Notes from the harbour authority visit.

They inspect quay walls and moorings with a boat and a diver, and lose half a day each time. They want a flying-wing drone that flies to the spot, dives in, works under water and flies home.

What they need:
- Stowed, it fits a locker 1,850 x 750 x 350 mm. Moving parts may be turned to suit.
- One person launches it: 6 kg ready to go.
- It starts and lands on 2 x 2 m of clear deck without a launcher, and also leaves from the water.
- One charge gives 7 minutes standing still in the air, or 20 minutes cruising, or 90 minutes of slow work under water.
- It works at 10 m and is proved at 15 m. It holds depth and station in a 0.5 m/s head current.
- If power fails it must surface, in fresh water and in the sea.
- It goes in nose first. Allow 15 g.
- Electrics are IP68 at working depth. It lives in salt water and full sun, so allow 30 K of heating.
- The battery is changed on deck with hand tools.

It carries their sensors:
- an imaging sonar, face 118 x 29 mm, 80 deep, 380 g, looking ahead
- a camera, 22 mm across and 38 long, and two lamps, 19 across and 36 long, also looking ahead
- an acoustic modem, 38 mm across and 83 high, 150 g, standing clear above the craft

We expect 40 a year. The build should cost no more than 12,000 euros without the sensors.

We would build it ourselves, as a small drone workshop. We have no carbon lay-up, and the chamber of our nylon powder printer is 380 mm at its longest.

---

**A wing that has to sink**

The brief pulls two ways: big and light in air, small and heavy in water. A 1.5 m wing with chords of 490 mm at the root and 247 at the tip, 17.2% thick, encloses about 0.118 x 0.141 m² x 1.5 m = 25 litres. Sealed, it would need 25 kg to go under. So the wing floods, and only a 90 mm tube in the middle stays dry. Foam blocks then set the buoyancy. The thick section earns its place: at the servos it is about 65 mm deep, where a 10% section would give 37, and a servo with its lugs stands 54.

For take-off I compare separate lift motors with standing the craft on its tail. One more motor, propeller and controller weighs 193 + 28 + 62 = 283 g, so even two cost 0.57 kg. Tilting the motors adds joints that run in salt water. I let two fixed tractor propellers serve both hover and cruise, and make the tip fins reach 152 mm above and below the chord plane and 35 mm or more behind the wing. They are its legs. With the mass centre 360 mm above the deck and 136 mm inside the nearer end of the flat edge, it tips at about 20°.

Air propellers can't push the craft down while it lies level, so four small thrusters do the work under water: two upright in wells through the wing, two at the tips. The wells would be best level with the mass centre, at y = -311. But the front spar crosses at y = -306 there, and a well's flange reaches -297 already. The wells stay behind the spar, at -263, and I accept that they pitch the craft as they push.

**Drives, axis by axis**

Air: I estimate 7.26 kg, or 71 N. Two 16 x 8 inch propellers give 56 N each, 1.57 times the weight. At 420 rpm/V a motor makes 0.023 N m per ampere. Full thrust takes 60 A, 1.35 N m, which is the motor's peak. Torque follows thrust, so hover takes 35.6 / 56 of that, 0.86 N m against 0.9 rated; the battery then gives only about 30 A a side, since power falls faster than torque. The 5% of torque to spare rests on my mass estimate, so I must still measure the motor's heat in hover. Each 688 bearing bears about 700 N at rest. A 25 x 1 mm aluminium boom carries the motor on a turned sleeve.

Water: 20 N through a 57 mm duct round a 31 mm hub moves water at 3.3 m/s, 33 W ideally. A flooded motor of 0.2 N m at 4,500 rpm gives 94 W. One motor type serves all four places. Head-on, about 0.1 m² at a drag coefficient of 0.5 meets 6 N in the 0.5 m/s current, and the tips should give 40 N.

Elevons: at 1 m/s under water, 500 Pa x 0.064 m² x 0.108 m = 3.5 N m, times a hinge coefficient of about a third at 26°, is 1.15 N m. Air at 27 m/s asks much the same. The servo gives 1.5 N m, and the link passes on at least 0.82 of that, 1.23; with 7% spare, that coefficient needs a tow test. At 2 m/s the autopilot must hold the throw to 7°. Each servo hangs from a flush cover and lifts out with it.

**Skins and frame without carbon**

Upper and lower skins are 0.95 mm polycarbonate, formed over a plug and routed. Spars and stringers are polycarbonate too, because over 1.5 m and 30 K it grows 3 mm where aluminium grows 1. The spars are channels, cut from sheet and bent hot; the stringers are sawn angle. The glue stays elastic.

The hull interrupts the front spar, so a 4 mm aluminium yoke carries it over. I put its share of lifting a flooded wing at 22 N m. The crown is 14 mm high: 22,000 / (4 x 14² / 6) = 168 MPa, against about 275 yield.

Ribs, elevons, fins, ducts and mounts are printed in PA12. At 40 a year, a 6,000 euro mould for one piece adds 150 euros to each craft in the first year, and there are dozens of shapes. The printer's 380 mm splits each 595 mm elevon in two, with a glued spigot. The 379 mm root rib leaves 1 mm, so with shrinkage added, some 3%, it must lie aslant in the chamber or be split too. Fins are hollow on a grid of webs. All these cavities get slots, to let out powder first and water later.

**The dry tube**

The hull is aluminium, turned and anodised, with two O-rings on each cap. Its wall is 1 mm between the sealing lands. As a short tube of 89 mm mean diameter and 188 mm length it buckles at about 1.1 MPa; the proof is 0.15.

The pack holds twelve 21700 cells, 22.2 V and 10 Ah. With 8 Ah usable and 60 A in hover it lasts 8 minutes. In a 15 g entry it pushes forward with 0.87 x 15 x 9.81 = 128 N. The 3 x 12 mm aluminium gate that holds it, with screws 76 apart and a 40 mm pad, sees 1,790 N mm / 18 mm³ = 100 MPa, about half its yield.

**Floating level**

Fourteen blocks of rigid PVC foam lie high, the battery lies low, and steel plates under the tail trim it. The craft displaces 7.42 litres, so 0.16 kg of lift is left in fresh water. The centre of buoyancy is only 6 mm above the mass centre; the wing has no room for more. I estimate the mass centre 17 to 27 mm ahead of the neutral point.

**Leads, building and service**

Motors, servos, controllers, sensors, battery and connectors are bought. Ten small sockets and two potted penetrators sit on the rear cap; the front cap takes the nose's four leads, a depth sensor and a relief valve. Motor leads are drawn through wing and booms with bare bullets and spliced behind a hatch or a controller. No cable crosses a moving joint.

The frame is bonded into the upper skin, then boom stubs, wells and nose go in, and the lower skin closes the wing. Motors, servos, elevons, fins and the dry hull follow through hatches or from outside. For a battery change the hatch and straps come off, the hull's nose swings out, the front cap turns aside on its slack leads, and the gate comes off: 15 screws, no plug to pull.

**Against the brief**

- Stowed size: met, 1,644 x 672 x 305 mm with the blades level.
- Mass 6 kg: missed, at about 7.26 kg. Polycarbonate and nylon in place of a carbon structure are the price of our workshop. Before release I ask the harbour authority whether 7.26 kg will do for one person; if not, skins, spars and most of the printed parts must be redesigned in carbon for an outside shop, with more foam, because carbon is denser. Whether the craft then weighs 1.26 kg less and still surfaces, and at what price, has to be worked out. The model still has the polycarbonate and nylon structure, without the extra foam.
- Start from a deck: thrust and stance suffice on paper; to be tested, as is landing with 178 mm to spare beside each tip.
- Start from water: to be tested. It floats level and must pitch itself up under power. Spare thrust lifts only 4.2 kg of trapped water, so the draining must be calculated.
- Hover 7 minutes: 8 by calculation, which is a thin margin; to be tested, like cruise and underwater time, which allow 24 and 5.3 A.
- 10 m, proof at 15 m: the tube has ample margin and the foam crushes at 2.5 MPa; the sealed craft is to be tested.
- Depth and station: thrust suffices on paper; thrust and control are to be tested. Each newton from the wells beyond the spare lift pitches the craft about 6°, so alone they get only 4 N, against 3.4 N of spare lift in the sea. For more, the air propellers idle and wash the elevons.
- Surfacing: to be tested in a tank. By calculation 2% is spare in fresh water and 5% in the sea, which leaves little for extra weight, so before release all pieces are to be weighed, and foam added for any excess.
- 15 g entry: the gate holds; the whole craft is to be tested.
- IP68: to be tested at depth. Hull and potted units are chosen for it, and each hull gets a vacuum test.
- Salt and sun: elastic glue, matched plastics, anodised and stainless metal; to be tested over time.
- Battery change: hand tools suffice, though 15 screws are many; swinging the hull out on its slack leads is to be tested.
- Sensors: sizes met; all five have their mounts. The modem's head clears the body by 20 mm, but the fins stand 35 mm higher and may shade it, which needs a range test.
- 12,000 euros: not costed; every part and hour needs a price before release. Forming plugs, printed nylon and one thruster motor type serve it.

The other soft spots are the fins, where I expect a corner to buckle at about 375 N, and the links, with some 0.4° of play. Landing loads and flutter are still to be calculated; fin walls over 0.8 mm and tighter links are the remedies.

design.py (build123d, millimetres) builds the pieces and their assembly, and ends with product, the parts list, where each made piece names the folder of its shop programs. Its other words: bodies: what moves as one, the first standing still; joins: how the copies of a body hold; joints: a tree, each at 0 in the pose drawn; loops: pins that close a linkage; cables: drawn only; order: each copy with the way it comes from, and how far; show: about six seconds of the product at work; yearly: how many are made in a year; spec: the ratings, loads, sizes and flows of such a product; drives: what moves each axis; balances: it walks, flies, swims or balances. Part 1 of 4:

FILE: design.py
import functools
import math

from build123d import *

# Datum of the airframe: x along the span, y aft from the root of the trailing edge, z up from the chord plane. "Right" is +x.
SIDES = (1, -1)

HALF_SPAN = 750
ROOT_LE, TIP_LE, ROOT_TE, TIP_TE = -486, -233, 4, 14
THICKNESS, CAMBER = 0.172, 0.027  # shares of the chord
REFLEX = {1: (0.007, 0.3), -1: (0.029, 0.2)}  # how far each surface sinks aft, and from where; the section's own moment is +0.01, nose up
TE_HALF, DRAFT = 1.2, 3
SKIN, PLATE = 0.95, 2
BOND, SEAM, PLAY = 0.15, 0.08, 0.2  # glue line, half the glue line between the skins, play of slots and sintered fits
FIN_THICK = 8
SKIN_END = HALF_SPAN - FIN_THICK - PLAY
NOSE_END, CROWN_START, CROWN_END = 0.22, 0.26, 0.3  # shares of the chord at which the section's curves meet
BLEND_END = 250
DECK_Y, DECK_Z, DECK_R, DECK_FADE, VALLEY = -500, 66, 850, (100, 150), 12
KEEL = [(-630, -24), (-590, -38), (-540, -49), (-480, -55), (-200, -55), (20, -55)]  # y, z
KEEL_FADE_X, KEEL_FADE_Y = (50, 170), (-210, -100)
# Nose and wing root, from the centre line outward: a point of the outline, the deck's edge behind it, the shoulder's round, the flank's slope above and below, how much wider the belly is than the deck
NOSE_ROWS = [
    (0, -622, 0, -585, 17, 64, 42, 0),
    (30, -622, 22, -585, 17, 64, 42, 0),
    (58, -620, 42, -585, 18, 66, 44, 0),
    (74, -608, 53, -580, 19, 74, 56, 0),
    (79, -583, 56, -562, 20, 82, 76, 3),
    (83, -548, 57, -530, 18, 80, 83, 7),
    (92, -513, 59, -488, 14, 69, 76, 13),
    (108, -483, 64, -442, 10, 54, 56, 19),
    (132, -459, 79, -396, 6, 38, 28, 18),
    (159, -441, 103, -358, 5, 23, 9, 6),
    (188, -425, 138, -326, 6, 12, 3, 0),
    (218, -413, 196, -309, 8, 8, 1, 0),
]
TRIM_R = 2.5  # inside corners of the skins' openings
TOP_SCREWS = {"nose": [(61, -572)], "cradle": [(0, -365), (0, -281), (104, -384), (60, -399), (60, -246), (60, -195)], "carrier": [(105, -261), (183, -322), (222, -285)]}
VENT, VENT_D = (-593, -15), 6  # y, z of the air hole in each cheek
CROWN_VENT = (0, DECK_Y), 8  # at the highest point, where the air of the flooding wing gathers
DRAINS, DRAIN_D = [(22, -22), (55, -22), (693, -14), (708, -14)], 7
JOINER_LAP, JOINER_WALL, JOINER_GAP = 12, 0.8, 19  # a strip behind the seam: its lap on each skin, its wall, how far it keeps from the boom's axis

# Frame, all of it. Spars and ribs meet the skins with flanges, bonded with a polyurethane that stays elastic.
SPAR_SHARE, REAR_SPAR_Y, SLOT_Z, ROOT_SLOT_Z = 0.2, -111, 8, 20
FRONT_WEB, REAR_WEB, RIB, RIB_FLANGE, LAP = 1.5, 1, 1.5, 0.8, 10  # thicknesses; the flat width of every flange
ROOT_RIB, WELL_RIB, SERVO_RIB, OUTER_RIB, TIP_RIB = 73.5, 252, 435, 674.5, 726
RIB_WAYS = {ROOT_RIB: (0, 1, -1), WELL_RIB: (-1, 1, 0), SERVO_RIB: (-1, -1, 0), OUTER_RIB: (1, 1, 1), TIP_RIB: (-1, -1, -1)}  # flanges point out (1) or in: at the nose, between the spars, at the tail
ROOT_RIB_ENDS, RIB_TAIL, RIB_EDGE, RIB_POST, RIB_BOSS = (-406, -27), 16, 9, 8, (7, 5)  # boss round the hinge pin: diameter, length
RIDGE, LIMBER = 0.34, (9, 4.5)  # where the wing is highest; a notch there and one before the spar let air run inboard to the vent: width, depth
ARM_NOTCH = (-395.5, 39, 8.5)  # in the root rib, for an arm of the cradle: y, z, width
RIB_POSTS = {ROOT_RIB: -281, WELL_RIB: -222.5, SERVO_RIB: -205}  # the well rib's takes the beams of the masts
SPAR_HOLES, SPAR_HOLE_SHARE = [155, 212, 290, 335, 408, 468, 510, 552, 594, 636, 700], 0.6
REAR_SLOTS, REAR_SLOT = [110, 150, 190, 228, 279, 322, 365, 408, 463, 509, 555, 601, 647, 700], (35, 30)
FRONT_TABS = [(80, 112), (115, 150), (153, 177), (204, 250), (258, 286), (331, 369.5), (378.5, 433), (441, 672.5), (680.5, 724)]  # x; the gaps clear ribs, well and boom stub
REAR_BREAK, REAR_VENT = 555, (20, 6)  # x of a gap in the rear spar's flanges, so that they follow the skins; the tail's air hole: z, diameter
STRINGER = (10, 8, 1)  # an angle: its leg on the skin, its standing leg, wall
STRINGERS = {"Inner": (343.5, 160, (0.51, 0.46)), "Outer": (555, 220, (0.44, 0.4))}  # x of the middle, length, share of the chord on each skin; air passes their ends
YOKE_T, YOKE_R, YOKE_LOW, YOKE_BOLTS = 4, 12, 29, [(90, 42), (126, 35)]  # thickness, bend radius, lower edge; bolts: along the spar, z
YOKE_TOP = [(62, 55), (95, 53), (136, 40)]  # from the end of the bend to the tip: along the spar, z
YOKE_VENT = (45, 20, 4.5)  # a notch for air on each side of the crown: x, width, depth
CONDUIT = (12, 0.5)  # diameter, wall

# Trim, all of it. The foam lies high and the weights low, so that the craft rights itself. It works to 10 m of water, and is proved at 15.
# Ready to fly it weighs 7.26 kg and displaces 7.42 l: it floats by 2% in fresh water and by 5% in the sea, which the well thrusters overcome.
# The mass centre lies at y = -311, 6 under the centre of buoyancy and 17 to 27 ahead of the neutral point (4 to 7% of the mean chord), so it can't lie between the wells.
# Instead the centre of buoyancy lies 1 behind it in fresh water (three trim plates) and 2 in the sea (one): the spare lift then acts on the wells' line, and they hold depth level.
# Each further newton of the wells pitches it by 6 degrees, so alone they get 4 N. For more, and for pitch at rest, the propellers idle at 150 rpm
# and wash the elevons (1.8 N m, against 1.9 of both wells at full thrust) while the tip thrusters hold station. Under way it dives on its elevons.
FLOATS = {  # on the spar: x at which it starts, length, z of its underside, reach aft
    "Middle": (140, 94, 8, -60), "Outer": (440, 95, 4, -42), "Servo": (454, 90, 10, 58), "Aft": (542, 90, 10, 52),
    "List": (536, 32, 4, -36),  # on the right only, against the modem's weight
}
NOSE_FLOAT, INNER_FLOAT = (94, 58.5, 14), (70, 49.5, 12)  # round the hull: length, top, bottom
ROOT_FLOAT, ROOT_FLOAT_TILT, POST_HOLE = (26, 43.4, -249), 2.4, 16  # over the bay: thickness, top at the root rib, rear edge
TRIM_AT, TRIM_Z, TRIM_PLATE, TRIM_BOLTS, TRIM_COUNT = (0, -70), -12.5, (76, 22, 1.5), 50, 2

# Under water the autopilot limits the throw to what the servo's rated torque bears: 26 degrees at 1 m/s, 7 at 2 m/s.
# One lug, on the servo rib, locates each elevon along the span. The other gaps take 0.3% of sintering scatter and 30 K of sun.
ELEVON_IN, ELEVON_OUT, ELEVON_GAP = ROOT_RIB + RIB / 2, OUTER_RIB - RIB / 2, 2.5
LUG, LUG_GAPS = 4, {WELL_RIB: 1.6, SERVO_RIB: 0.3}  # width of a hinge lug; the gap on each side of it
ELEVON_JOINT, SPIGOT = SERVO_RIB, 10  # two halves, to suit the sintering bed
LIP_Y = {1: -104, -1: -105}
HINGE_Y, HINGE_Z, PIN_D, PIN_HEAD, EYE_R = -99, 18.5, 2.5, (4, 1.5), 3.6
ELEVON_WALL, BEVEL, THROW, KNUCKLE = 0.8, 36, 30, 7
PIN_BORE, LINK_BORE, PIN_POINT = 2.55, 2.03, (0.5, 3)  # reamed for the hinge pin and the links' bolts; the pin's point: taper, length
ELEVON_DRAIN, ELEVON_VENT, ELEVON_HOLE = (24, 6), (20, 5), (-58, 0, 22)  # the hole through all walls: y, z, diameter
LINK_X, LINK_Z, HORN_Y = 368, 49, -88
SERVO_Y, SERVO_Z, ARM = -223.5, 21, 30  # the shaft lies so that arm and clevis clear the cover beyond the elevon's throw
HORN_FOOT, HORN_PAD = (-95, -79, 11), (18, 0.8)  # front, back, bottom; diameter, height
CLEVIS, CLEVIS_D, CLEVIS_GAP, ROD_D, ROD_GRIP, ROD_THREAD = 20, 5.6, 2.4, 2.5, 7, 11
COVER_AT, COVER, COVER_SLOT, COVER_SCREWS = (377, -227), (68, 46, 4), (7, 40), (60, 38)  # the cover carries the servo's torque round the slot's ends
COVER_HOLE, SUNK_HEAD, COVER_SCREW = 2.4, (3.8, 0.8), 9.5  # for the covers' flush screws; their length
COVER_RELIEF = 2.5  # in the cover's underside, for the servo's upper lug
SERVO_BODY, SERVO_LUGS, SERVO_LUG, SERVO_OFFSET = (36, 20, 40), (10, 48), (8.5, 2.5, 54), 10  # standard servo case, on end
COVER_WELL, COVER_LIP = (53, 41, 3), 1.5  # what the cradle's ledge leaves open, and its thickness; the lip that centres it in the skin, with its gaps
SERVO_FACE = LINK_X + 6.5
LINK_SLOPE = math.degrees(math.atan2(LINK_Z - SERVO_Z - ARM, HORN_Y - SERVO_Y))

# Air drives
BOOM_X, BOOM_Z, STUB_D, STUB_END, STUB_BLEND = 374, -2, 29, -390, 2
BOOM_D, BOOM_WALL, BOOM_ENDS, BOOM_MITRE = 25, 1, (-438, -308), 15  # its mitred end clocks it in the stub
STUB_KEY, MOTOR_PILOT = (6, -16), (25, 1.5)  # a lug in the spar's lower edge: width, top; the motor's spigot
SLEEVE, SLEEVE_STEP, SLEEVE_D, SLEEVE_BLEND, FLANGE_D, FLANGE, FLANGE_CUP = 59, 18, 31, 2.5, 64, 12, (61.5, 9)
SLEEVE_BORE, CROSS_BOLT_Y, CROSS_HOLE, SPOT_FACE, MOTOR_D, MOTOR_PCD = 25.1, -418, 3.2, (6, 1), 68, 42
DIVIDER, AIR_LEAD_R, AIR_LEAD_ANGLES = (6.4, 12), 9, (0, 155, 205)  # in the boom's mouth: thickness, reach behind the bolt; where the motor's leads leave
CUP_DRAINS = (48, 11)  # between the motor's screws: circle, diameter
MOTOR_Y = STUB_END - SLEEVE + FLANGE_CUP[1]
MOTOR_LENGTH, PROP_HUB, PROP_BOLTS, PROP_ANGLE = 37, (20, 7), 12, 2
BLADE = [(7, 14, 16, 0, 6), (22, 16, 25, 0, 4), (40, 24, 29, 3, 3), (62, 33, 27, 5, 2.8), (100, 29, 18, 3, 2.3), (140, 23, 13, 1, 1.8), (175, 16, 10.5, 0, 1.3), (200, 7, 9, 0, 0.8)]  # radius, chord, pitch angle, lead, thickness

# Thrusters
WELL_AT, BORE, WELL_COLLAR, WELL_BASE_Z, WELL_LEAD = (300, -263), 57, 59, 16, 210
POD_AT, DUCT_D, DUCT_SPAN, DUCT_RIB = (786, -136, 2), 64, (-11, -36), (6.5, 11)
HUB_D, HUB_PLATE, CONE, WALL = 30, 3, 30, 1.5
CONE_POCKET, CONE_NOTCH_Z = 6, 8  # for each screw's head; from that height it is open to the flank, where its wall would run out to a feather edge
WET_D, WET_LENGTH, WET_BOLTS, SCREW_BOLTS, TIP_GAP, WET_LEAD_Z = 28, 31, 19, 15, 0.8, -3
SCREW_PITCH, SCREW_Z, SCREW_BLADE = 45, -22, [(10, 18, 2.2), (19, 24, 1.7), (28, 26, 1.3)]  # blade: radius, chord, thickness
FAIRING_ROWS = [(-232, 9, -3, 4), (-228, 24, -9, 11), (-220, 36, -14, 17), (-206, 49, -18, 22), (-186, 60, -21, 25), (-164, 67, -22, 27), (-142, 70, -22, 27), (-124, 71, -20, 26)]  # y, width, bottom, top
FAIRING_WALL, WAIST_Y, NOTCH = 1.2, -152, (790, 9, 18)  # notch: x, width, length
FAIRING_SCREWS, DUCT_SCREWS = [(-208, 3), (-175, 13), (-175, -6)], [(-118, 9), (-118, -5), (-106, 2)]  # y, z
TIP_SCREWS, PLUG_WALL, POD_GRIP = [-165, -145, -88], 1, 3.6  # grip: the wall under the heads of the pod's screws
TONGUES, TONGUE, POD_LEAD = [(-160, 4), (-68, 3)], (16, 1.4, 0.3), (POD_AT[1] - WET_LEAD_Z, POD_AT[2])  # y, z; diameter, wall, play in the ribs; y, z
TONGUE_SLOT = 1.2  # the front tongue's collars are slots, so much longer fore and aft, for the sintering's scatter
LEAD_HOLE, SPAR_HOLE, GROMMET = 10, 16, (1.5, 1.2)  # holes that a motor's lead passes with its bare bullets; a grommet's lip: height, thickness
FIN_BACK, FIN_HEIGHT, FIN_APEX, FIN_R = 49, 162, -229, 13
FIN_TAPER, FIN_WALL, FIN_SOLE, FIN_GRID, FIN_PORT = 45, 0.8, 1.6, (24, 8), (12, 4.4)  # sole: the wall that it stands on; webs: pitch, gap at each crossing
FIN_VENTS = [(-196, 5), (-84, 0), (-36, 0)]  # from the fin into the wing: y, z
HOVER = FIN_HEIGHT - FIN_R / math.tan(math.atan2(FIN_BACK - FIN_APEX, FIN_HEIGHT) / 2) + FIN_R

# Sensors
SONAR, SONAR_AT, SONAR_R, SONAR_BOW, SONAR_RIBS, SONAR_BOLTS = (118, 80, 29), (0, -622.5, -2.5), 8, 700, (15, 7), (66, 16)
SONAR_RIM = 1.5
LOBES = [(0, 40, 34), (18, 41, 26), (33, 42.5, 30)]  # x, z, diameter of the recess
RECESS_Y, CAMERA, LAMP, SENSOR_BACK = -594, (22, 38), (19, 36), -562
MODEM_AT, MODEM, MODEM_HEAD, MODEM_BOLTS, MODEM_LIGHT = (175, -220, 34), (38, 52), (33, 31), 24, (6, 44)  # status light: diameter, height
ANTENNA_AT, ANTENNA = (-141, -225, 36), (17, 44)
MODEM_BEAM, ANTENNA_BEAM = (3, 20), (2.4, 16)  # width, depth
SWITCH_AT, CHARGE_AT, SWITCH_BODY = (22, -146), (-22, -146), 20  # under the tail, away from the propellers
NOSE_VENT = (17.5, 45, 10, 6)  # a slot on each side of the camera, in the recess's back wall: x, z, height, width

# Connectors, all of it. They are mated dry, and are of the usual micro size, 15.5 over the locking sleeve.
WET_PLUG, SOCKET_HEX, SOCKET_NOSE, PLUG_HOLE, PANEL_HOLE = (15.5, 30), 6, 8, 17, 12.5  # diameter, length; the socket's nose is M12 x 1; holes for a plug and for an M12 bush
PLUG_GRIP, ANTENNA_STUD, DRY_PLUG = SOCKET_NOSE - 0.5, 16, (6, 14, 4)
POWER_SPLICE, SMALL_SPLICE = (7.2, 3.9, 28), (4.4, 2.3, 24)  # three mated bullets in their sleeves: diameter of each, how far from the middle, length

HULL_Z, HULL_FRONT, HULL_REAR, HULL_D, HULL_WALL = -5, -515, -255, 90, 1.5
SEAL_BORE, CAP_PLAY, TUBE_HOLE = HULL_D - 2 * HULL_WALL, 0.1, 3.2
MOUTH, MOUTH_LEAD, MOUTH_LENGTH, RAMP = 88.2, (0.3, 1), 6.3, 1.9  # the O-rings pass the screw holes unsqueezed, then climb the ramp
RELIEF, LAND = 88, 36  # the bore between the two lands; this 1 mm wall collapses at about 110 m
CAP_FLANGE, CAP_DISC, CAP_LENGTH, CAP_BORE, CAP_SCREW_Z, CAP_ANGLES = 3, 10, 23, 81, 7, (90, 198, 342)  # uneven, so that a cap fits one way
CAP_WEB = (66, 4)  # the thinner middle: diameter, thickness
PRY_SLOT, KEYWAY, CAP_NOTCH = (20, 2, 4), (6, 4), 3.5  # cutter, width, depth; width, depth; how far both reach from the face
GROOVES, GROOVE_W, GROOVE_D, CORD = (11.5, 16.5), 2.7, 83.8, 2  # an 82 x 2 ring is stretched 2%
PORT, LARGE_PORT, PORT_RING, LEG_RING = 10, 14, 31.5, 35.5
RING_PORTS = {"tip": 0, "servo": 36, "mast": 72, "well": -36, "panel": -72}  # angle of the right one of each pair
REAR_PORTS = {f"{side} {name}": (round(s * PORT_RING * math.cos(math.radians(angle)), 1), round(PORT_RING * math.sin(math.radians(angle)), 1))
              for name, angle in RING_PORTS.items() for side, s in zip(("right", "left"), SIDES)}
AIR_PORTS = [(11.5, 0), (-11.5, 0)]
FRONT_PORTS = {"right lamp": (19, 26), "left lamp": (-19, 26), "camera": (0, 26), "sonar": (10, -20), "depth": (-10, -20), "vent": (0, 2)}
ARCHES, ARCH_T, STRAP_T, STRAP_BOLT, STRAP_EAR, CLAMP_GAP = (-402, -281), 8, 2.5, 50.5, (54.5, 5), 0.15
ARCH_RIM, ARCH_WEB, ARCH_VENT = 2.5, 2, (28, 20, 4)  # a notch for air on each side of the crown: x, width, depth
HULL_PAD, PAD_RECESS = (3, 90), (70, 2)  # a sponge strip in each arch's crown: thickness, arc; its recess: width, depth
HATCH_AT, HATCH, HATCH_R, HATCH_GAP, LEDGE, HATCH_SCREWS = -370, (122, 346), 10, 0.4, (5.5, 8, 2), (53, (-520, -370, -220))
BAY_AT, BAY, BAY_SCREWS = (166.5, -232), (146, 150), (128, 132)  # a hatch under each wing root, for controllers, masts and plugs
FINGER_HOLE, FINGER_EDGE = 20, 24  # in each hatch, from its rear edge
HATCH_RIB = (1.6, 13)  # along each side of the main hatch: thickness, height
BATTERY, BATTERY_R, BATTERY_Y, BATTERY_PLAY = (66, 150, 45), 11, -411, 0.3  # twelve 21700 cells: two tiers of three by two
DOCK, DOCK_Z, DOCK_NOSE, DOCK_FLANGE, DOCK_SCREWS = (34, 20, 12), -26, 8, (22, 3), (24, -15)  # body; how far it enters the pack; flange: height, thickness; screws: spacing, z
GATE, GATE_SCREWS, GATE_PAD, PAD_SQUEEZE, HOOP, RUNNER = (85, 3, 12), 76, (40, 4.5, 10), 1.5, 8, (14, 1.6)  # runner: x, thickness
DECK, DECK_ENDS, TRAY_BOSS = (13, 2, 72), (-494, -275), 4.5
TRAY_LEGS = [(s * round(LEG_RING * math.cos(math.radians(54)), 1), k * round(LEG_RING * math.sin(math.radians(54)), 1)) for k in SIDES for s in SIDES]
PROBE = (8, 6, 4)
BOARD_T, BOARD_R, BOARD_Z = 1.6, 2, HULL_Z + DECK[0] + DECK[1] + TRAY_BOSS
BOARDS = {  # y of the middle, size, hole pattern
    "Power board": (-322, (62, 86), (54, 78)),
    "Interface board": (-389, (62, 42), (54, 34)),
    "Autopilot": (-431, (37, 37), (30.5, 30.5)),
    "Payload computer": (-473, (55, 40), (48, 33)),
}
OUTLETS, OUTLET_ROWS, INLET = {"air": 5.5, "well": 14, "tip": 20}, (-286, -295), (12, -315)  # pads of the power board: x; y of minus and plus; battery
WIRE_HOLES = {"battery": 6, "air": 3.75, "well": 3, "tip": 3}  # for the bullet's pin, 4 and 2.5 mm2
BULLET = (11, 24)  # a mated 8 mm bullet plug in its sleeve
POWER_LINK, DRIVES = "GND GND GND +5V VLOGIC VAUX R_VS L_VS CURRENT TEMP", "R_AIR L_AIR R_WELL L_WELL R_TIP L_TIP"
PLUGS = {  # sockets on the power board and the interface board: x, y, and the net of each pin, which has a core of its own in the plug
    "battery sense": (0, -315, "TEMP GND"), "power out": (-15, -360, POWER_LINK), "switch": (12, -360, "SWITCH ON"), "charge": (-1, -360, "CHARGE MINUS"),
    "power in": (-16.3, -373, POWER_LINK), "drives": (-4.2, -373, f"{DRIVES} GND GND"), "right servo": (15.4, -373, "GND R_VS R_SERVO"), "left servo": (6, -373, "GND L_VS L_SERVO"),
    "modem": (21, -381, "GND VMODEM TX RX"), "right lamp": (19, -405, "VLAMP LAMP"), "left lamp": (-19, -405, "VLAMP LAMP"), "leak": (11.5, -405, "LEAK GND"),
    "payload": (1, -405, "GND VSONAR GND +5V"), "depth": (-10.5, -405, "GND +3V3 SDA SCL"), "autopilot": (0, -397, f"GND +5V {DRIVES} R_SERVO L_SERVO CURRENT VOLTS SDA SCL TX RX"),
}
CARRIER_Z, ESC_X, WET_ESC, ESC_Y = 2, 175, (45, 22, 12), {"well": -286, "tip": -257}
AIR_ESC, SINK, SINK_FINS, SINK_BOLTS, SINK_AT = (64, 28, 10), (80, 32, 2), (13, 5, 6), 72, (298, 25)  # potted body; plate; fins: count, pitch, height; x on the spar, and how far ahead of it
SINK_IN, SINK_TILT = 1.5, 3  # so that both long edges of the flat plate meet the curved skin

HANG, STAND = (Align.CENTER, Align.CENTER, Align.MAX), (Align.CENTER, Align.CENTER, Align.MIN)
CUT = Mode.SUBTRACT


# ---- The outer form


def leading(x):
    return ROOT_LE + (TIP_LE - ROOT_LE) * abs(x) / HALF_SPAN


def trailing(x):
    return ROOT_TE + (TIP_TE - ROOT_TE) * abs(x) / HALF_SPAN


def along(x, share):
    """The y that lies at that share of the chord."""
    return leading(x) + share * (trailing(x) - leading(x))


SPAR_SWEEP = math.atan2(along(HALF_SPAN, SPAR_SHARE) - along(0, SPAR_SHARE), HALF_SPAN)


def spar_plane(x=0, s=1):
    """On the middle of the front spar: x runs outward along it, y up."""
    way = Vector(s * math.cos(SPAR_SWEEP), math.sin(SPAR_SWEEP), 0)
    return Plane((s * x, along(x, SPAR_SHARE), 0), x_dir=way, z_dir=way.cross(Vector(0, 0, 1)))


def wing(x, y, side):
    """Height of the plain wing's upper (1) or lower (-1) surface: a NACA four-digit thickness on a mean line that is arched in front and reflexed behind."""
    chord = trailing(x) - leading(x)
    f = max((y - leading(x)) / chord, 0)
    half = 5 * THICKNESS * (0.2969 * math.sqrt(f) - 0.126 * f - 0.3516 * f**2 + 0.2843 * f**3 - 0.1036 * f**4)
    sink, start = REFLEX[side]
    t = max(f - start, 0) / (1 - start)
    return chord * (4 * CAMBER * f * (1 - f) + side * half - sink * 27 / 4 * t * t * (1 - t)) + side * TE_HALF * f


def fair(rows, t):
    """The row at t (the first column), on smooth curves that pass through the rows and never overshoot them."""
    rates = [[(v - u) / (b[0] - a[0]) for u, v in zip(a, b)] for a, b in zip(rows, rows[1:])]
    slopes = [rates[0], *([2 * p * q / (p + q) if p * q > 0 else 0 for p, q in zip(a, b)] for a, b in zip(rates, rates[1:])), rates[-1]]
    k = max(i for i in range(len(rows) - 1) if i == 0 or rows[i][0] <= t)
    h = rows[k + 1][0] - rows[k][0]
    t = (t - rows[k][0]) / h
    return [(1 + 2 * t) * (1 - t) ** 2 * a + t * (1 - t) ** 2 * h * p + t * t * (3 - 2 * t) * b + t * t * (t - 1) * h * q for a, b, p, q in zip(rows[k], rows[k + 1], slopes[k], slopes[k + 1])][1:]


def ease(v, start, end):
    t = min(max((v - start) / (end - start), 0), 1)
    return t * t * (3 - 2 * t)


def surface(x, y, side, inset=0):
    """Height of the skin behind its nose curve: deck and wing above, belly and wing below; inset measures into the craft."""
    x = abs(x)
    if inset:
        z = surface(x, y, side)
        return z - side * inset * math.hypot(1, surface(x + 1, y, side) - z, surface(x, y + 1, side) - z)
    if side < 0:
        share = (1 - ease(x, *KEEL_FADE_X)) * (1 - ease(y, *KEEL_FADE_Y))
        return share * fair(KEEL, y)[0] + (1 - share) * wing(x, max(y, along(x, SPAR_SHARE)), -1)
    valley = along(x, CROWN_END) - VALLEY
    arc = lambda v: DECK_Z - (v - DECK_Y) ** 2 / (2 * DECK_R)
    deck = arc(y) + (wing(x, valley, 1) - arc(valley)) * ease(y, DECK_Y, valley)
    share = (1 - ease(x, *DECK_FADE)) * (1 - ease(y, valley - VALLEY, valley + VALLEY))
    return share * deck + (1 - share) * wing(x, y, 1)


def curve(points):
    return Edge.make_spline([Vector(p) for p in points], parameters=list(range(len(points))))


def closed(*parts):
    """A closed wire of runs of edges, or of single points, with straight lines between them."""
    ends = [(p[0] @ 0, p[-1] @ 1) if isinstance(p, list) else (Vector(p), Vector(p)) for p in parts]
    lines = [Edge.make_line(a[1], b[0]) for a, b in zip(ends, ends[1:] + ends[:1]) if (a[1] - b[0]).length > 1e-6]
    return Wire([edge for p in parts if isinstance(p, list) for edge in p] + lines)


def back(edges):
    return [edge.reversed() for edge in edges[::-1]]


def wing_row(x):
    y = along(x, NOSE_END)
    slopes = [math.degrees(math.atan(side * (wing(x, y + 0.5, side) - wing(x, y - 0.5, side)))) for side in SIDES]
    return (x, leading(x), x, along(x, CROWN_START), (along(x, CROWN_START) - y) / 2, *slopes, 0)


def profile(row, side, inset, skew=math.cos(math.atan2(TIP_LE - ROOT_LE, HALF_SPAN)), seam=SEAM, short=0):
    """One section from the outline to the trailing edge, as four curves: flank, shoulder, deck, tail. skew: cosine of its angle to the outline's normal."""
    x, y, deck_x, deck_y, leg = row[:5]
    slope = math.radians(row[5 if side > 0 else 6])
    rim, edge, up = Vector(x, y, 0), Vector(deck_x, deck_y, 0), Vector(0, 0, side)
    inward = (edge - rim).normalized()
    edge -= inward * row[7] * (side < 0)
    on_skin = lambda p, depth=inset: Vector(p.X, p.Y, surface(p.X, p.Y, side, depth))
    shift = lambda a, b: (inward * math.sin((a + b) / 2) / skew - up * math.cos((a + b) / 2)) * inset / math.cos((a - b) / 2)
    corner = on_skin(edge - inward * leg, 0)
    down = -(inward * math.cos(slope) + up * math.sin(slope))
    shoulder = corner + down * leg
    rise, run = abs(shoulder.Z), (shoulder - rim).dot(inward)
    reach = min(0.62 * run / math.cos(slope), 0.36 * rise / max(math.sin(slope), 0.01))
    lift = (up + inward * math.tan(math.radians(DRAFT))) * 0.42 * rise
    steep = math.atan2(abs((shoulder + down * reach - lift).Z), run - reach * math.cos(slope))
    flank = [rim + up * seam + inward * inset / skew, rim + lift + shift(math.pi / 2, steep), shoulder + down * reach + shift(steep, slope), shoulder + shift(slope, slope)]
    valley, end = Vector(deck_x, along(deck_x, CROWN_END), 0), Vector(deck_x, trailing(deck_x) - short, 0)
    deck = [on_skin(edge + (valley - edge) * (1 - (1 - k / 10) ** 1.3)) for k in range(11)]
    tail = [on_skin(valley + (end - valley) * k / 24) for k in range(25)]
    return [Edge.make_bezier(*flank), Edge.make_bezier(flank[3], corner + shift(slope, 0), deck[0]), curve(deck), curve(tail)]


@functools.cache
def root_stations():
    """Rows at half steps through the nose and at quarter steps through the wing root, each with its skew."""
    x, y, deck_x, *rest = NOSE_ROWS[1]
    rows = [(k, *r) for k, r in enumerate([(-x, y, -deck_x, *rest), *NOSE_ROWS, wing_row(BLEND_END), wing_row(BLEND_END + 40)], -1)]
    stations = []
    for k in [*spaced(0, 9, 19), *spaced(9, len(NOSE_ROWS), 13)[1:-1]]:
        row, before, after = (fair(rows, k + step) for step in (0, -0.05, 0.05))
        tangent = Vector(after[0] - before[0], after[1] - before[1]).normalized()
        stations.append((row, {"skew": tangent.cross(Vector(row[2] - row[0], row[3] - row[1]).normalized()).Z}))
    return [*stations, (wing_row(BLEND_END), {})]


def layer(row, side, outer, inner, **how):
    return closed(profile(row, side, outer, **how), back(profile(row, side, inner, **how)))


@functools.cache
def root_layer(side, outer=0, inner=SKIN):
    """The right half of the nose and wing root, between two depths under the surface."""
    return Solid.make_loft([layer(row, side, outer, inner, **how) for row, how in root_stations()])


def both_halves(*solids):
    return solids[0].fuse(*solids[1:], *(solid.mirror(Plane.YZ) for solid in solids)).solid()


@functools.cache
def shell(side):
    """The whole upper (1) or lower (-1) skin before it is trimmed."""
    return both_halves(root_layer(side), Solid.make_loft([layer(wing_row(x), side, 0, SKIN) for x in (BLEND_END, SKIN_END)], ruled=True))


@functools.cache
def nose_room(inset):
    """All that lies under the upper skin's nose, from that depth inward."""

    def section(row, how):
        edges = profile(row, 1, inset, **how)
        foot = lambda p: (p.X, p.Y, -1)
        return closed(edges[:3], foot(edges[2] @ 1), foot(edges[1] @ 1), foot(edges[0] @ 0))

    return both_halves(Solid.make_loft([section(*station) for station in root_stations()]))


def airfoil(x, inset, short=RIB_TAIL):
    return closed(profile(wing_row(x), 1, inset, seam=0, short=short), back(profile(wing_row(x), -1, inset, seam=0, short=short)))


def wing_room(x0, x1, inset=SKIN + BOND, short=RIB_TAIL):
    """The inside of the plain wing between two stations."""
    return Solid.make_loft([airfoil(x, inset, short) for x in (x0, x1)], ruled=True)


@functools.cache
def seat(x, y, side=1):
    """The plane that touches the outside of the skin there; its z points outward."""
    if abs(x) < BLEND_END:
        at, normal = max(root_layer(side).find_intersection_points(Axis((max(abs(x), 0.01), y, 0), (0, 0, side))), key=lambda hit: side * hit[0].Z)
        z, normal = at.Z, normal * math.copysign(1, side * normal.Z)
    else:
        z = wing(x, y, side)
        normal = Vector(z - wing(abs(x) + 1, y, side), wing(x, y - 0.5, side) - wing(x, y + 0.5, side), 1) * side
    normal = Vector(normal.X * ((x > 0) - (x < 0)), normal.Y, normal.Z)
    return Plane((x, y, z), x_dir=Vector(0, 1, 0).cross(normal), z_dir=normal)


def lining(x, y, side):
    """Height at which a bonded piece ends under the skin."""
    plane = seat(x, y, side)
    return plane.origin.Z - (SKIN + BOND) / plane.z_dir.Z


# ---- Features that many pieces share


def facing(at, way, x_dir=None):
    return Plane(at, x_dir=x_dir, z_dir=way)


def post(plane, d, depth, mode=Mode.ADD):
    """A round boss, or a hole, that runs down from the plane."""
    with Locations(plane):
        Cylinder(d / 2, depth, align=HANG, mode=mode)


def strut(a, b, d, mode=Mode.ADD):
    way = Vector(a) - Vector(b)
    post(facing(a, way), d, way.length, mode)


def funnel(plane, d, lead):
    """A lead-in at the mouth of a hole that runs down from the plane."""
    with Locations(plane.offset(0.2)):
        Cone(d / 2 - 0.2, d / 2 + lead + 0.2, lead + 0.4, align=HANG, mode=CUT)


def block(xs, ys, zs, mode=Mode.ADD):
    with Locations(tuple(sum(v) / 2 for v in (xs, ys, zs))):
        Box(*(abs(v[1] - v[0]) for v in (xs, ys, zs)), mode=mode)


def half_section(*points):
    """The half section (radius, z) of a round piece."""
    with BuildSketch(Plane.XZ) as sketch:
        Polygon(*points, align=None)
    return sketch.sketch


def paired(points):
    return [(s * x, *rest) for x, *rest in points for s in (SIDES if x else (1,))]


def corners(size, at=(0, 0)):
    return [(at[0] + i * size[0] / 2, at[1] + j * size[1] / 2) for j in SIDES for i in SIDES]


def top_seats(group):
    return [seat(x, y) for x, y in paired(TOP_SCREWS[group])]


COAT = 0.05
UNDER, SUNK = SKIN + COAT, SKIN + 0.3  # from a screw's head to the insert under a flat skin, and under a curved one
INSERT = {3: 4, 5: 6}  # thread: length of its heat-set insert; the hole is 1 over the thread
PILOT = {2.2: 1.7, 2.9: 2.3}  # thread-forming screws


def top_boss(plane):
    post(plane.offset(-UNDER), 11, 10)


def between_planes(x, thickness):
    return x - thickness / 2, x + thickness / 2


def insert_hole(plane, thread):
    post(plane.offset(0.3), thread + 1, INSERT[thread] + 2.6, CUT)


def left(piece):
    with BuildPart() as part:
        add(mirror(piece, Plane.YZ, mode=Mode.PRIVATE))
    return part.part


# ---- Skins

BOOM_HOLE, SCREW_HOLE, SONAR_GAP = STUB_D + 2 * STUB_BLEND + 0.5, {3: 3.4, 5: 5.5}, 0.5
TIP_SCREW_X, TRIM_HOLE = TIP_RIB + 7.5, (TRIM_PLATE[0] + 3.6, TRIM_PLATE[1] + 3.6)


def hatch_outline(grow, at=(0, HATCH_AT), size=HATCH):
    with BuildSketch() as sketch:
        with Locations(at):
            RectangleRounded(size[0] + 2 * grow, size[1] + 2 * grow, HATCH_R + grow)
    return sketch.sketch


def bay_outline(grow, s=1):
    return hatch_outline(grow, (s * BAY_AT[0], BAY_AT[1]), BAY)


def bay_seats(s=1):
    return [seat(s * x, y, -1) for x, y in corners(BAY_SCREWS, BAY_AT)]


def hatch_seats():
    return [seat(s * HATCH_SCREWS[0], y, -1) for y in HATCH_SCREWS[1] for s in SIDES]


def tip_seats(s):
    return [seat(s * TIP_SCREW_X, y, -1) for y in TIP_SCREWS]


def finger_seat(at=(0, HATCH_AT), size=HATCH):
    return seat(at[0], at[1] + size[1] / 2 - FINGER_EDGE, -1)


def sink_plane(s=1):
    """On the lower skin, under an air controller and in its propeller's wash; x runs outward along the spar."""
    at = spar_plane(SINK_AT[0]).from_local_coords((0, 0, SINK_AT[1]))
    under, way = seat(s * at.X, at.Y, -1), spar_plane(0, s).x_dir
    out = under.z_dir.rotate(Axis((0, 0, 0), way), -s * SINK_TILT)
    return Plane(under.origin - out * SINK_IN, x_dir=way - out * way.dot(out), z_dir=out)


def openings(side):
    """What is routed out of a skin, seen from above."""
    with BuildSketch() as sketch:
        with Locations(*paired([((ELEVON_IN + ELEVON_OUT) / 2, LIP_Y[side])])):
            RectangleRounded(ELEVON_OUT - ELEVON_IN, 150, TRIM_R, align=(Align.CENTER, Align.MIN))
        with Locations(*paired([WELL_AT])):
            Circle(WELL_COLLAR / 2 + PLAY)
        if side > 0:
            with Locations(*paired([COVER_AT])):
                RectangleRounded(COVER[0] + 2 * COVER_LIP, COVER[1] + 2 * COVER_LIP, TRIM_R + COVER_LIP)
            for at, size in ((MODEM_AT, MODEM), (ANTENNA_AT, ANTENNA)):
                with Locations(at[:2]):
                    Circle(size[0] / 2 + 0.3)
        else:
            add([hatch_outline(0), *(bay_outline(0, s) for s in SIDES)])
            with Locations(TRIM_AT):
                RectangleRounded(*TRIM_HOLE, TRIM_R + 1)
            for s in SIDES:
                with Locations(tuple(sink_plane(s).origin)[:2]):
                    RectangleRounded(SINK[0] + 1.4, SINK[1] + 1.4, TRIM_R, rotation=s * math.degrees(SPAR_SWEEP))
    return sketch.sketch


def skin_holes(side):
    """What is drilled in a skin: the plane that the drill starts from, diameter, depth."""
    ahead = lambda x, y, z: facing((x, y, z), (0, -1, 0))
    holes = [(ahead(s * BOOM_X, leading(BOOM_X) - 10, BOOM_Z), BOOM_HOLE, 50) for s in SIDES]
    if side > 0:
        holes += [(ahead(x, SONAR_AT[1], z), d, 38) for x, z, d in paired(LOBES)]
        holes.append((seat(*CROWN_VENT[0]).offset(2), CROWN_VENT[1], 7))
        return holes + [(plane.offset(2), SCREW_HOLE[5], 7) for group in TOP_SCREWS for plane in top_seats(group)]
    holes += [(facing((s * 80, *VENT), (s, 0, 0)), VENT_D, 14) for s in SIDES]
    holes += [(plane.offset(2), SCREW_HOLE[3], 6) for s in SIDES for plane in tip_seats(s)]
    return holes + [(seat(x, y, -1).offset(2), DRAIN_D, 7) for x, y in paired(DRAINS)] + [(seat(*at, -1).offset(2), PANEL_HOLE, 9) for at in (SWITCH_AT, CHARGE_AT)]


def trimmed(side):
    with BuildPart() as skin:
        add(shell(side))
        extrude(openings(side), amount=100, both=True, mode=CUT)
        with BuildSketch(Plane.XZ.offset(-SONAR_AT[1] + 5)):
            with Locations((0, SONAR_AT[2])):
                RectangleRounded(SONAR[0] + 2 * SONAR_GAP, SONAR[2] + 2 * SONAR_GAP, SONAR_R + SONAR_GAP)
        extrude(amount=-35, mode=CUT)
        for plane, d, depth in skin_holes(side):
            post(plane, d, depth, CUT)
    return skin.part


def make_upper_skin():
    return trimmed(1)


def make_lower_skin():
    return trimmed(-1)


def hatch(skin, outline, seats, finger):
    with BuildPart() as lid:
        add(skin)
        extrude(outline(-HATCH_GAP), amount=-100, mode=Mode.INTERSECT)
        for plane in seats:
            post(plane.offset(2), SCREW_HOLE[3], 6, CUT)
        post(finger.offset(3), FINGER_HOLE, 8, CUT)
    return lid.part


LEDGE_DEPTHS = SKIN + BOND, SKIN + BOND + LEDGE[2]


def hatch_frame(layer, outline, seats, stiffener):
    """A ledge that is bonded inside the skin, with a rib, and a boss for each screw."""
    with BuildPart() as frame:
        add(layer)
        extrude(outline(LEDGE[1]), amount=-100, mode=Mode.INTERSECT)
        extrude(outline(-LEDGE[0]), amount=-100, mode=CUT)
        add(stiffener)
        for plane in seats:
            post(plane.offset(-SUNK), 10, 8)
            post(plane, 11, SUNK + 0.3, CUT)
            post(plane.offset(-SUNK), 7, 1)
            insert_hole(plane.offset(-SUNK), 3)
    return frame.part


def make_hatch():
    return hatch(both_halves(root_layer(-1)), hatch_outline, hatch_seats(), finger_seat())


def make_hatch_frame():
    x, foot, (thick, high) = HATCH[0] / 2 - LEDGE[0] + 0.5, KEEL[-1][1] + LEDGE[2] + 0.6, HATCH_RIB
    with BuildPart() as ribs:
        for s in SIDES:
            block((s * x, s * (x + thick)), (KEEL[3][0], HATCH_SCREWS[1][-1]), (foot, foot + high))
    return hatch_frame(both_halves(root_layer(-1, *LEDGE_DEPTHS)), hatch_outline, hatch_seats(), ribs.part)


@functools.cache
def make_right_bay_hatch():
    return hatch(root_layer(-1), bay_outline, bay_seats(), finger_seat(BAY_AT, BAY))


@functools.cache
def make_right_bay_frame():
    with BuildPart() as rim:
        add(root_layer(-1, SKIN + 1, SKIN + 6.5))
        extrude(bay_outline(3 - LEDGE[0]), amount=-100, mode=Mode.INTERSECT)
        extrude(bay_outline(0.5 - LEDGE[0]), amount=-100, mode=CUT)
    with BuildPart() as frame:
        add(hatch_frame(root_layer(-1, *LEDGE_DEPTHS), bay_outline, bay_seats(), rim.part))
        split(bisect_by=spar_plane().offset(-1.5 * FRONT_WEB - LAP - 0.5), keep=Keep.BOTTOM)  # clear of the spar's flange
    return frame.part


def make_left_bay_hatch():
    return left(make_right_bay_hatch())


def make_left_bay_frame():
    return left(make_right_bay_frame())


def joiner_section(row, outer=SKIN + BOND, inner=SKIN + BOND + JOINER_WALL, lap=JOINER_LAP, **how):
    """Across the seam of the skins, between two depths."""
    flanks = [[profile(row, side, inset, seam=0, **how)[0] for side in SIDES] for inset in (outer, inner)]
    runs = [[lower.trim(0, lap / lower.length).reversed(), upper.trim(0, lap / upper.length)] for upper, lower in flanks]
    return closed(runs[0], back(runs[1]))


def joiner_run(x0, x1):
    return Solid.make_loft([joiner_section(wing_row(x)) for x in (x0, x1)], ruled=True)


@functools.cache
def make_right_inner_joiner():  # from the sonar to the boom, behind the seam: it guides both skins and laps them
    with BuildPart() as joiner:
        add(Solid.make_loft([joiner_section(row, **how) for row, how in root_stations()]))
        split(bisect_by=Plane.YZ.offset(SONAR[0] / 2 + 2))
        add(joiner_run(BLEND_END, BOOM_X - JOINER_GAP))
    return joiner.part


@functools.cache
def make_right_outer_joiner():  # from the boom to the tip rib
    with BuildPart() as joiner:
        add(joiner_run(BOOM_X + JOINER_GAP, TIP_RIB - RIB))
    return joiner.part


def make_left_inner_joiner():
    return left(make_right_inner_joiner())


def make_left_outer_joiner():
    return left(make_right_outer_joiner())


def trim_bolts():
    return [(s * TRIM_BOLTS / 2, 0) for s in SIDES]


def make_trim_pocket():  # open to the outside, under the tail
    roof = Plane((*TRIM_AT, TRIM_Z))
    with BuildPart() as pocket:
        with BuildSketch(roof.offset(WALL)):
            RectangleRounded(TRIM_HOLE[0] - 2 * PLAY, TRIM_HOLE[1] - 2 * PLAY, TRIM_R + 1)
        extrude(amount=-25)
        split(bisect_by=seat(*TRIM_AT, -1).offset(-0.3), keep=Keep.BOTTOM)
        with BuildPart():
            add(both_halves(root_layer(-1, *LEDGE_DEPTHS)))
            extrude(hatch_outline(0, TRIM_AT, (TRIM_HOLE[0] + 16, TRIM_HOLE[1] + 8)), amount=-100, mode=Mode.INTERSECT)
        with BuildSketch(roof):
            RectangleRounded(TRIM_PLATE[0] + 1, TRIM_PLATE[1] + 1, TRIM_R)
        extrude(amount=-25, mode=CUT)
        for plane in trim_seats():
            post(plane, 8, 7.5)
            insert_hole(plane, 3)
            post(plane, SCREW_HOLE[3], 7.5, CUT)
    return pocket.part


def trim_seats():
    return [facing((TRIM_AT[0] + x, TRIM_AT[1] + y, TRIM_Z), (0, 0, -1)) for x, y in trim_bolts()]


def make_trim_weight():  # each moves the mass centre 0.6 aft
    with BuildPart() as weight:
        with BuildSketch():
            RectangleRounded(*TRIM_PLATE[:2], TRIM_R)
            with Locations(*trim_bolts()):
                Circle(SCREW_HOLE[3] / 2, mode=CUT)
        extrude(amount=TRIM_PLATE[2])
    return weight.part


# ---- Spars, ribs and floats


def swept_slot(thickness, plate):
    """How wide a slot in a plate is, that another of that thickness crosses at the spar's sweep."""
    return (thickness + PLAY) / math.cos(SPAR_SWEEP) + plate * math.tan(SPAR_SWEEP)


def spaced(a, b, count):
    return [a + (b - a) * k / (count - 1) for k in range(count)]


def tab(u0, u1, side, thick, height):
    """A flange on the upper (1) or lower edge of a flat spar: the ends of its root, anticlockwise, and the angle that lays it on the skin.
    height(u, w, side) is the skin's, at w from the web's back; the bend's inner radius is one thickness."""
    r, us = 2 * thick, spaced(u0, u1, 5)
    near, far = ([side * height(u, w, side) for u in us] for w in (r, r + LAP))
    angle = 90 - round(math.degrees(math.atan((sum(far) - sum(near)) / len(us) / LAP)))
    rise, bend = (near[-1] + far[-1] - near[0] - far[0]) / 2 / (u1 - u0), math.radians(angle)
    root = min(h - rise * (u - u0) - (w - r * (1 - math.cos(bend))) / math.tan(bend) for w, row in ((r, near), (r + LAP, far)) for u, h in zip(us, row)) - r * math.sin(bend)
    ends = [Vector(u, side * (root + rise * (u - u0))) for u in (u0, u1)]
    return *ends[::-side], angle


def spar_outline(tabs, u0, u1):
    """A web from u0 to u1, whose edges are the roots of its flanges."""
    lower, upper = (sorted((p for *ends, _ in tabs for p in ends if side * p.Y > 0), key=lambda p: -side * p.X) for side in (-1, 1))
    return (u0, lower[0].Y), *lower, (u1, lower[-1].Y), (u1, upper[0].Y), *upper, (u0, upper[-1].Y)


def channel(web, tabs, thick):
    """A web on z = 0, with its flanges bent up."""
    with BuildPart() as spar:
        extrude(web, amount=thick)
        for a, b, angle in tabs:
            out = (b - a).normalized().cross(Vector(0, 0, 1))
            with BuildSketch(Plane(a, x_dir=out, z_dir=a - b)):
                with BuildLine():
                    bend = JernArc((0, thick / 2), (1, 0), 1.5 * thick, angle)
                    PolarLine(bend @ 1, LAP, angle)
                trace(line_width=thick)
            extrude(amount=-(b - a).length)
    return spar.part


def spar_run(x):
    """From the centre line, along the front spar."""
    return x / math.cos(SPAR_SWEEP)


def spar_lining(u, w, side):
    point = spar_plane().from_local_coords((u, 0, FRONT_WEB / 2 - w))
    return lining(point.X, point.Y, side)


@functools.cache
def front_tabs():
    return [tab(spar_run(a), spar_run(b), side, FRONT_WEB, spar_lining) for a, b in FRONT_TABS for side in SIDES]

def front_web():
    with BuildSketch() as web:
        Polygon(*spar_outline(front_tabs(), spar_run(ROOT_RIB + RIB / 2 + 0.4), spar_run(TIP_RIB - RIB / 2 - 0.4)), align=None)
        with Locations(*[(spar_run(x), SLOT_Z) for x in (WELL_RIB, SERVO_RIB, OUTER_RIB)]):
            Rectangle(swept_slot(RIB, FRONT_WEB), 60, align=(Align.CENTER, Align.MAX), mode=CUT)
        for u in map(spar_run, SPAR_HOLES):
            top, bottom = (spar_lining(u, 0, side) for side in SIDES)
            with Locations((u, (top + bottom) / 2)):
                Circle(round(SPAR_HOLE_SHARE * (top - bottom) / 2), mode=CUT)
        with Locations((spar_run(BOOM_X), BOOM_Z)):
            Circle(SPAR_HOLE / 2, mode=CUT)
        with Locations((spar_run(BOOM_X), STUB_KEY[1] + PLAY)):
            Rectangle(STUB_KEY[0] + PLAY, 20, align=(Align.CENTER, Align.MAX), mode=CUT)
        with Locations(*YOKE_BOLTS):
            Circle(1.6, mode=CUT)
        with Locations((sum(u for u, _ in YOKE_BOLTS) / 2, -10)):
            Circle(20, mode=CUT)
    return web.sketch


@functools.cache
def make_left_front_spar():  # a channel, open aft
    return channel(front_web(), front_tabs(), FRONT_WEB)


def make_right_front_spar():
    return left(make_left_front_spar())


YOKE_BEND = spar_plane().from_local_coords((YOKE_TOP[0][0], 0, FRONT_WEB / 2 + BOND))  # where the ear begins, on its rear face
YOKE_HALF, YOKE_Y = YOKE_BEND.X - YOKE_R * math.sin(SPAR_SWEEP), YOKE_BEND.Y - YOKE_R * (1 - math.cos(SPAR_SWEEP)) - YOKE_T


def yoke_outlines():
    """Half the crown, and an ear that begins at x = YOKE_HALF; both flat."""
    shift = YOKE_HALF - YOKE_TOP[0][0]
    with BuildSketch() as crown:
        Polygon((0, YOKE_LOW), (YOKE_HALF, YOKE_LOW), (YOKE_HALF, YOKE_TOP[0][1]), (0, YOKE_TOP[0][1]), align=None)
        with Locations((0, HULL_Z)):
            Circle(HULL_D / 2 + 1, mode=CUT)
        with Locations((YOKE_VENT[0], YOKE_TOP[0][1])):
            SlotOverall(YOKE_VENT[1], 2 * YOKE_VENT[2], mode=CUT)
    with BuildSketch() as ear:
        Polygon((YOKE_HALF, YOKE_LOW), (YOKE_TOP[-1][0] + shift, YOKE_LOW), *[(u + shift, z) for u, z in YOKE_TOP[::-1]], align=None)
        fillet(ear.vertices().group_by(Axis.X)[-1], 4)
    return crown.sketch, ear.sketch


def yoke_seats():
    """Its four tapped holes, on the ears' rear faces."""
    sweep = math.degrees(SPAR_SWEEP)
    ears = [(s, Pos(s * YOKE_HALF, 0, YOKE_T + YOKE_R) * Rot(0, -s * sweep, 0)) for s in SIDES]
    return [Plane(ear * Pos(s * (u - YOKE_TOP[0][0]), z, -YOKE_R)) for s, ear in ears for u, z in YOKE_BOLTS]


def make_spar_yoke():
    """Carries the front spar through the body, over the hull: 22 N m, its share of lifting the flooded wing, makes 165 MPa in the crown. y points up, z aft."""
    (crown, ear), bend, sweep = yoke_outlines(), Axis((YOKE_HALF, 0, YOKE_T + YOKE_R), (0, -1, 0)), math.degrees(SPAR_SWEEP)
    with BuildPart() as yoke:
        extrude(crown, amount=YOKE_T)
        revolve(yoke.faces().sort_by(Axis.X)[-1], bend, sweep)
        extrude(ear.rotate(bend, sweep), amount=YOKE_T)
        mirror(about=Plane.YZ)
        for plane in yoke_seats():
            post(plane, 3, YOKE_T, CUT)
    return yoke.part


@functools.cache
def rear_tabs():
    """The flanges are broken at each rib, and where a mast's beam meets the web."""
    height = lambda x, w, side: lining(x, REAR_SPAR_Y + REAR_WEB / 2 - w, side)
    gaps = sorted([*((s * x, RIB + 3) for x in RIB_WAYS for s in SIDES), (MODEM_AT[0], MODEM_BEAM[0] + 2), (ANTENNA_AT[0], ANTENNA_BEAM[0] + 2), *((s * REAR_BREAK, 3) for s in SIDES)])
    return [tab(a + before / 2, b - after / 2, side, REAR_WEB, height) for (a, before), (b, after) in zip(gaps, gaps[1:]) for side in SIDES]


def rear_web():
    end = TIP_RIB - RIB / 2 - BOND
    with BuildSketch() as web:
        Polygon(*spar_outline(rear_tabs(), -end, end), align=None)
        with Locations(*paired([(ROOT_RIB, ROOT_SLOT_Z - PLAY), *[(x, SLOT_Z - PLAY) for x in (WELL_RIB, SERVO_RIB, OUTER_RIB)]])):
            Rectangle(RIB + PLAY, 40, align=(Align.CENTER, Align.MIN), mode=CUT)
        with Locations(*paired([(x, BOOM_Z + 4) for x in (*REAR_SLOTS, ROOT_RIB / 2)])):
            SlotOverall(*REAR_SLOT, mode=CUT)
        with Locations((0, REAR_VENT[0])):
            Circle(REAR_VENT[1] / 2, mode=CUT)
    return web.sketch


def make_rear_spar():  # a channel, open forward
    return channel(rear_web(), rear_tabs(), REAR_WEB)


def stringer(name):
    wide, high, wall = STRINGER
    with BuildPart() as angle:
        with BuildSketch():
            Polygon((0, 0), (wide, 0), (wide, wall), (wall, wall), (wall, high), (0, high), align=None)
        extrude(amount=STRINGERS[name][1] / 2, both=True)
    return angle.part


def make_inner_stringer():
    return stringer("Inner")


def make_outer_stringer():
    return stringer("Outer")


def stringer_planes(name):
    """On straight lines of the skins: upper right, upper left, lower right, lower left."""
    x, _, shares = STRINGERS[name]
    planes = []
    for side, part in zip(SIDES, shares):
        for s in SIDES:
            skin, further = seat(s * x, along(x, part), side), seat(s * (x + 1), along(x + 1, part), side)
            way = (further.origin - skin.origin).normalized()
            across = way.cross(skin.z_dir).normalized()
            planes.append(Plane(skin.offset(-SKIN - BOND).origin - across * STRINGER[0] / 2, x_dir=across, z_dir=way))
    return planes


def rib_web(x):
    """The craft's y and z lie along its x and y."""
    front, outboard, depth = along(x, SPAR_SHARE), x + RIB / 2, SKIN + BOND + RIB_FLANGE / 2
    flat = lambda wire: Plane.YZ.offset(outboard).to_local_coords(Face(wire))
    height = lambda y, side: lining(outboard, y, side) + side * (SKIN + BOND) if x == ROOT_RIB else wing(outboard, y, side)
    posts = [RIB_POSTS[x] + k * RIB_POST / 2 for k in (-1, 1)] if x in RIB_POSTS else []
    bays = [front + 10, *posts, REAR_SPAR_Y - 9 if x == ROOT_RIB else POD_LEAD[0] - 12] if posts else []
    with BuildSketch() as web:
        if x == ROOT_RIB:
            top, bottom = ([curve([(y, height(y, side) - side * depth) for y in spaced(*ROOT_RIB_ENDS, 40)])] for side in SIDES)
            add(Face(closed(bottom, back(top))))
            bays += [HINGE_Y + 12, ROOT_RIB_ENDS[1] - 22]
            with Locations((front - spar_run(FRONT_WEB / 2 + BOND + YOKE_T / 2), YOKE_LOW - PLAY)):
                Rectangle(swept_slot(YOKE_T, RIB), 60, align=(Align.CENTER, Align.MIN), mode=CUT)
            with Locations(ARM_NOTCH[:2]):
                Rectangle(ARM_NOTCH[2], 60, align=(Align.CENTER, Align.MIN), mode=CUT)
            with Locations(((ROOT_RIB_ENDS[0] + front) / 2, -10)):
                SlotOverall(62, 24, rotation=90, mode=CUT)
        else:
            add(flat(airfoil(outboard, depth)))
            bays = [along(x, 0.06), front - 14, *(bays or [front + 6, TONGUES[0][0] - 14, TONGUES[1][0] + 14, TONGUES[1][0] + 32])]
            with Locations(POD_LEAD):
                Circle((CONDUIT[0] + PLAY) / 2, mode=CUT)
        if x in (WELL_RIB, SERVO_RIB, OUTER_RIB):
            add(flat(joiner_section(wing_row(outboard), 0, SKIN + 2 * BOND + JOINER_WALL, JOINER_LAP + 1)), mode=CUT)
            with Locations((front, SLOT_Z - PLAY)):
                Rectangle(swept_slot(FRONT_WEB, RIB), 60, align=(Align.CENTER, Align.MIN), mode=CUT)
        if x in (WELL_RIB, SERVO_RIB):  # cut away for the elevon, all but the neck of a hinge lug
            with Locations((REAR_SPAR_Y + REAR_WEB / 2, 0)):
                Rectangle(200, 100, align=(Align.MIN, Align.CENTER), mode=CUT)
            add(lug_outline(REAR_SPAR_Y - 1))
        if x != TIP_RIB:
            with Locations((REAR_SPAR_Y, ROOT_SLOT_Z if x == ROOT_RIB else SLOT_Z)):
                Rectangle(REAR_WEB + PLAY, 60, align=(Align.CENTER, Align.MAX), mode=CUT)
        for a, b in zip(bays[::2], bays[1::2]):
            with BuildSketch(mode=CUT) as window:
                stations = spaced(a, b, 3 if b - a > 100 else 2)
                Polygon(*[(y, height(y, side) - side * RIB_EDGE) for side in (-1, 1) for y in stations[::-side]], align=None)
                fillet(window.vertices(), 4)
    return web.sketch


def lug_outline(start):
    lean = math.radians(BEVEL)
    with BuildSketch() as lug:
        Polygon((start, SLOT_Z), (REAR_SPAR_Y + 3, SLOT_Z), (HINGE_Y + EYE_R * math.cos(lean), HINGE_Z - EYE_R * math.sin(lean)), (HINGE_Y, HINGE_Z + EYE_R), (start, HINGE_Z + EYE_R), align=None)
        with Locations((HINGE_Y, HINGE_Z)):
            Circle(EYE_R)
    return lug.sketch


def rib_face(x, way, reach=0):
    """x of a rib's outer (1) or inner face, or so far beyond it."""
    return x + way * (RIB / 2 + reach)


def hinge_seat(x):
    """From where to where a rib bears the hinge pin."""
    return between_planes(x, LUG) if x in LUG_GAPS else sorted(rib_face(x, k * RIB_WAYS[x][2], reach) for k, reach in ((-1, 0), (1, RIB_BOSS[1] - RIB)))


@functools.cache
def rib(x):
    """A right rib, in its place: a web with a flange under each skin, broken where the spars' flanges pass."""
    front, depths, tail = along(x, SPAR_SHARE), (SKIN + BOND, SKIN + BOND + RIB_FLANGE), RIB_WAYS[x][2]
    runs = (along(x, 0.06), front - 12), (front + LAP + 8, REAR_SPAR_Y - LAP - 3), (REAR_SPAR_Y + 2, trailing(x) - 40)
    on_pin = lambda u: (u, HINGE_Y, HINGE_Z)
    with BuildPart() as piece:
        with BuildPart():
            for way, run in zip(RIB_WAYS[x], runs):
                if way:
                    block((rib_face(x, -way), rib_face(x, way, LAP)), run, (-DECK_Z, DECK_Z))
            if x == ROOT_RIB:
                add(Compound([root_layer(side, *depths) for side in SIDES]), mode=Mode.INTERSECT)
            else:
                add(wing_room(x - 2 * LAP, x + 2 * LAP, depths[0]), mode=Mode.INTERSECT)
                add(wing_room(x - 2 * LAP, x + 2 * LAP, depths[1]), mode=CUT)
        extrude(Plane.YZ.offset(rib_face(x, -1)) * rib_web(x), amount=RIB, dir=(1, 0, 0))
        for y in [along(x, RIDGE)] + [front - 7] * (x != ROOT_RIB):
            top = lining(x, y, 1)
            block(between_planes(x, 3 * LAP), between_planes(y, LIMBER[0]), (top - LIMBER[1], top + 3), CUT)
        if x in LUG_GAPS:
            extrude(Plane.YZ.offset(x) * lug_outline(REAR_SPAR_Y + REAR_WEB / 2 + PLAY), amount=LUG / 2, dir=(1, 0, 0), both=True)
        else:
            strut(*map(on_pin, hinge_seat(x)), RIB_BOSS[0])
        strut(*map(on_pin, hinge_seat(x)), PIN_BORE, CUT)
        if x in (OUTER_RIB, TIP_RIB):  # a collar for each of the fin's tongues: the round rear one locates the fin, the slotted front one keeps it from turning
            inner, outer = hinge_seat(x)
            for across, mode in ((TONGUE[0] + 2 * RIB, Mode.ADD), (TONGUE[0] + TONGUE[2], CUT)):
                with BuildSketch(Plane.YZ.offset(inner)):
                    with Locations(TONGUES[0]):
                        SlotCenterToCenter(TONGUE_SLOT, across)
                    with Locations(TONGUES[1]):
                        Circle(across / 2)
                extrude(amount=outer - inner, mode=mode)
    return piece.part


def make_right_root_rib():
    return rib(ROOT_RIB)


def make_right_well_rib():
    return rib(WELL_RIB)


def make_right_servo_rib():
    return rib(SERVO_RIB)


def make_right_outer_rib():
    return rib(OUTER_RIB)


def make_right_tip_rib():
    return rib(TIP_RIB)


def make_left_root_rib():
    return left(rib(ROOT_RIB))


def make_left_well_rib():
    return left(rib(WELL_RIB))


def make_left_servo_rib():
    return left(rib(SERVO_RIB))


def make_left_outer_rib():
    return left(rib(OUTER_RIB))


def make_left_tip_rib():
    return left(rib(TIP_RIB))


CONDUIT_ENDS = WELL_RIB - 3, TIP_RIB + 3


def make_conduit():  # through four ribs, from the bay to the tip; the tip thruster's lead is drawn through it with its three bare bullets, 7 across together
    with BuildPart() as conduit:
        with BuildSketch():
            Circle(CONDUIT[0] / 2)
            Circle(CONDUIT[0] / 2 - CONDUIT[1], mode=CUT)
        extrude(amount=CONDUIT_ENDS[1] - CONDUIT_ENDS[0])
    return conduit.part


def foam_float(name):
    """A block of rigid foam on the spar, under the upper skin: x points away from the spar, y up, z along the spar."""
    start, length, bottom, reach = FLOATS[name]

    def height(share):
        p = spar_plane(start).from_local_coords((length, 0, -share * reach))
        return round(wing(p.X, p.Y, 1) - (4.2 if reach > 0 and not share else 2), 1)  # lower under the spar's flange

    with BuildPart() as foam:
        with BuildSketch():
            Polygon((0, bottom), (abs(reach), bottom), *[(share * abs(reach), height(share)) for share in (1, 0.6, 0)], align=None)
        extrude(amount=length)
    return foam.part


def make_middle_float():
    return foam_float("Middle")


def make_outer_float():
    return foam_float("Outer")


def make_servo_float():
    return foam_float("Servo")


def make_aft_float():
    return foam_float("Aft")


def make_list_float():
    return foam_float("List")


def hull_float(size, inboard, shoulder):
    """A saddle of foam between the hull and the deck; z runs along the hull."""
    (length, top, bottom), edge = size, ROOT_RIB - RIB - 0.5
    with BuildPart() as foam:
        with BuildSketch():
            Polygon((inboard, bottom), (edge, bottom), (edge, top - shoulder), (edge - shoulder, top), (inboard, top), align=None)
            with Locations((0, HULL_Z)):
                Circle(HULL_D / 2 + 1, mode=CUT)
            if not inboard:
                mirror(about=Plane.YZ)
        extrude(amount=length)
    return foam.part


def make_nose_float():
    return hull_float(NOSE_FLOAT, 0, 9)


def make_inner_float():
    return hull_float(INNER_FLOAT, 8, 1)
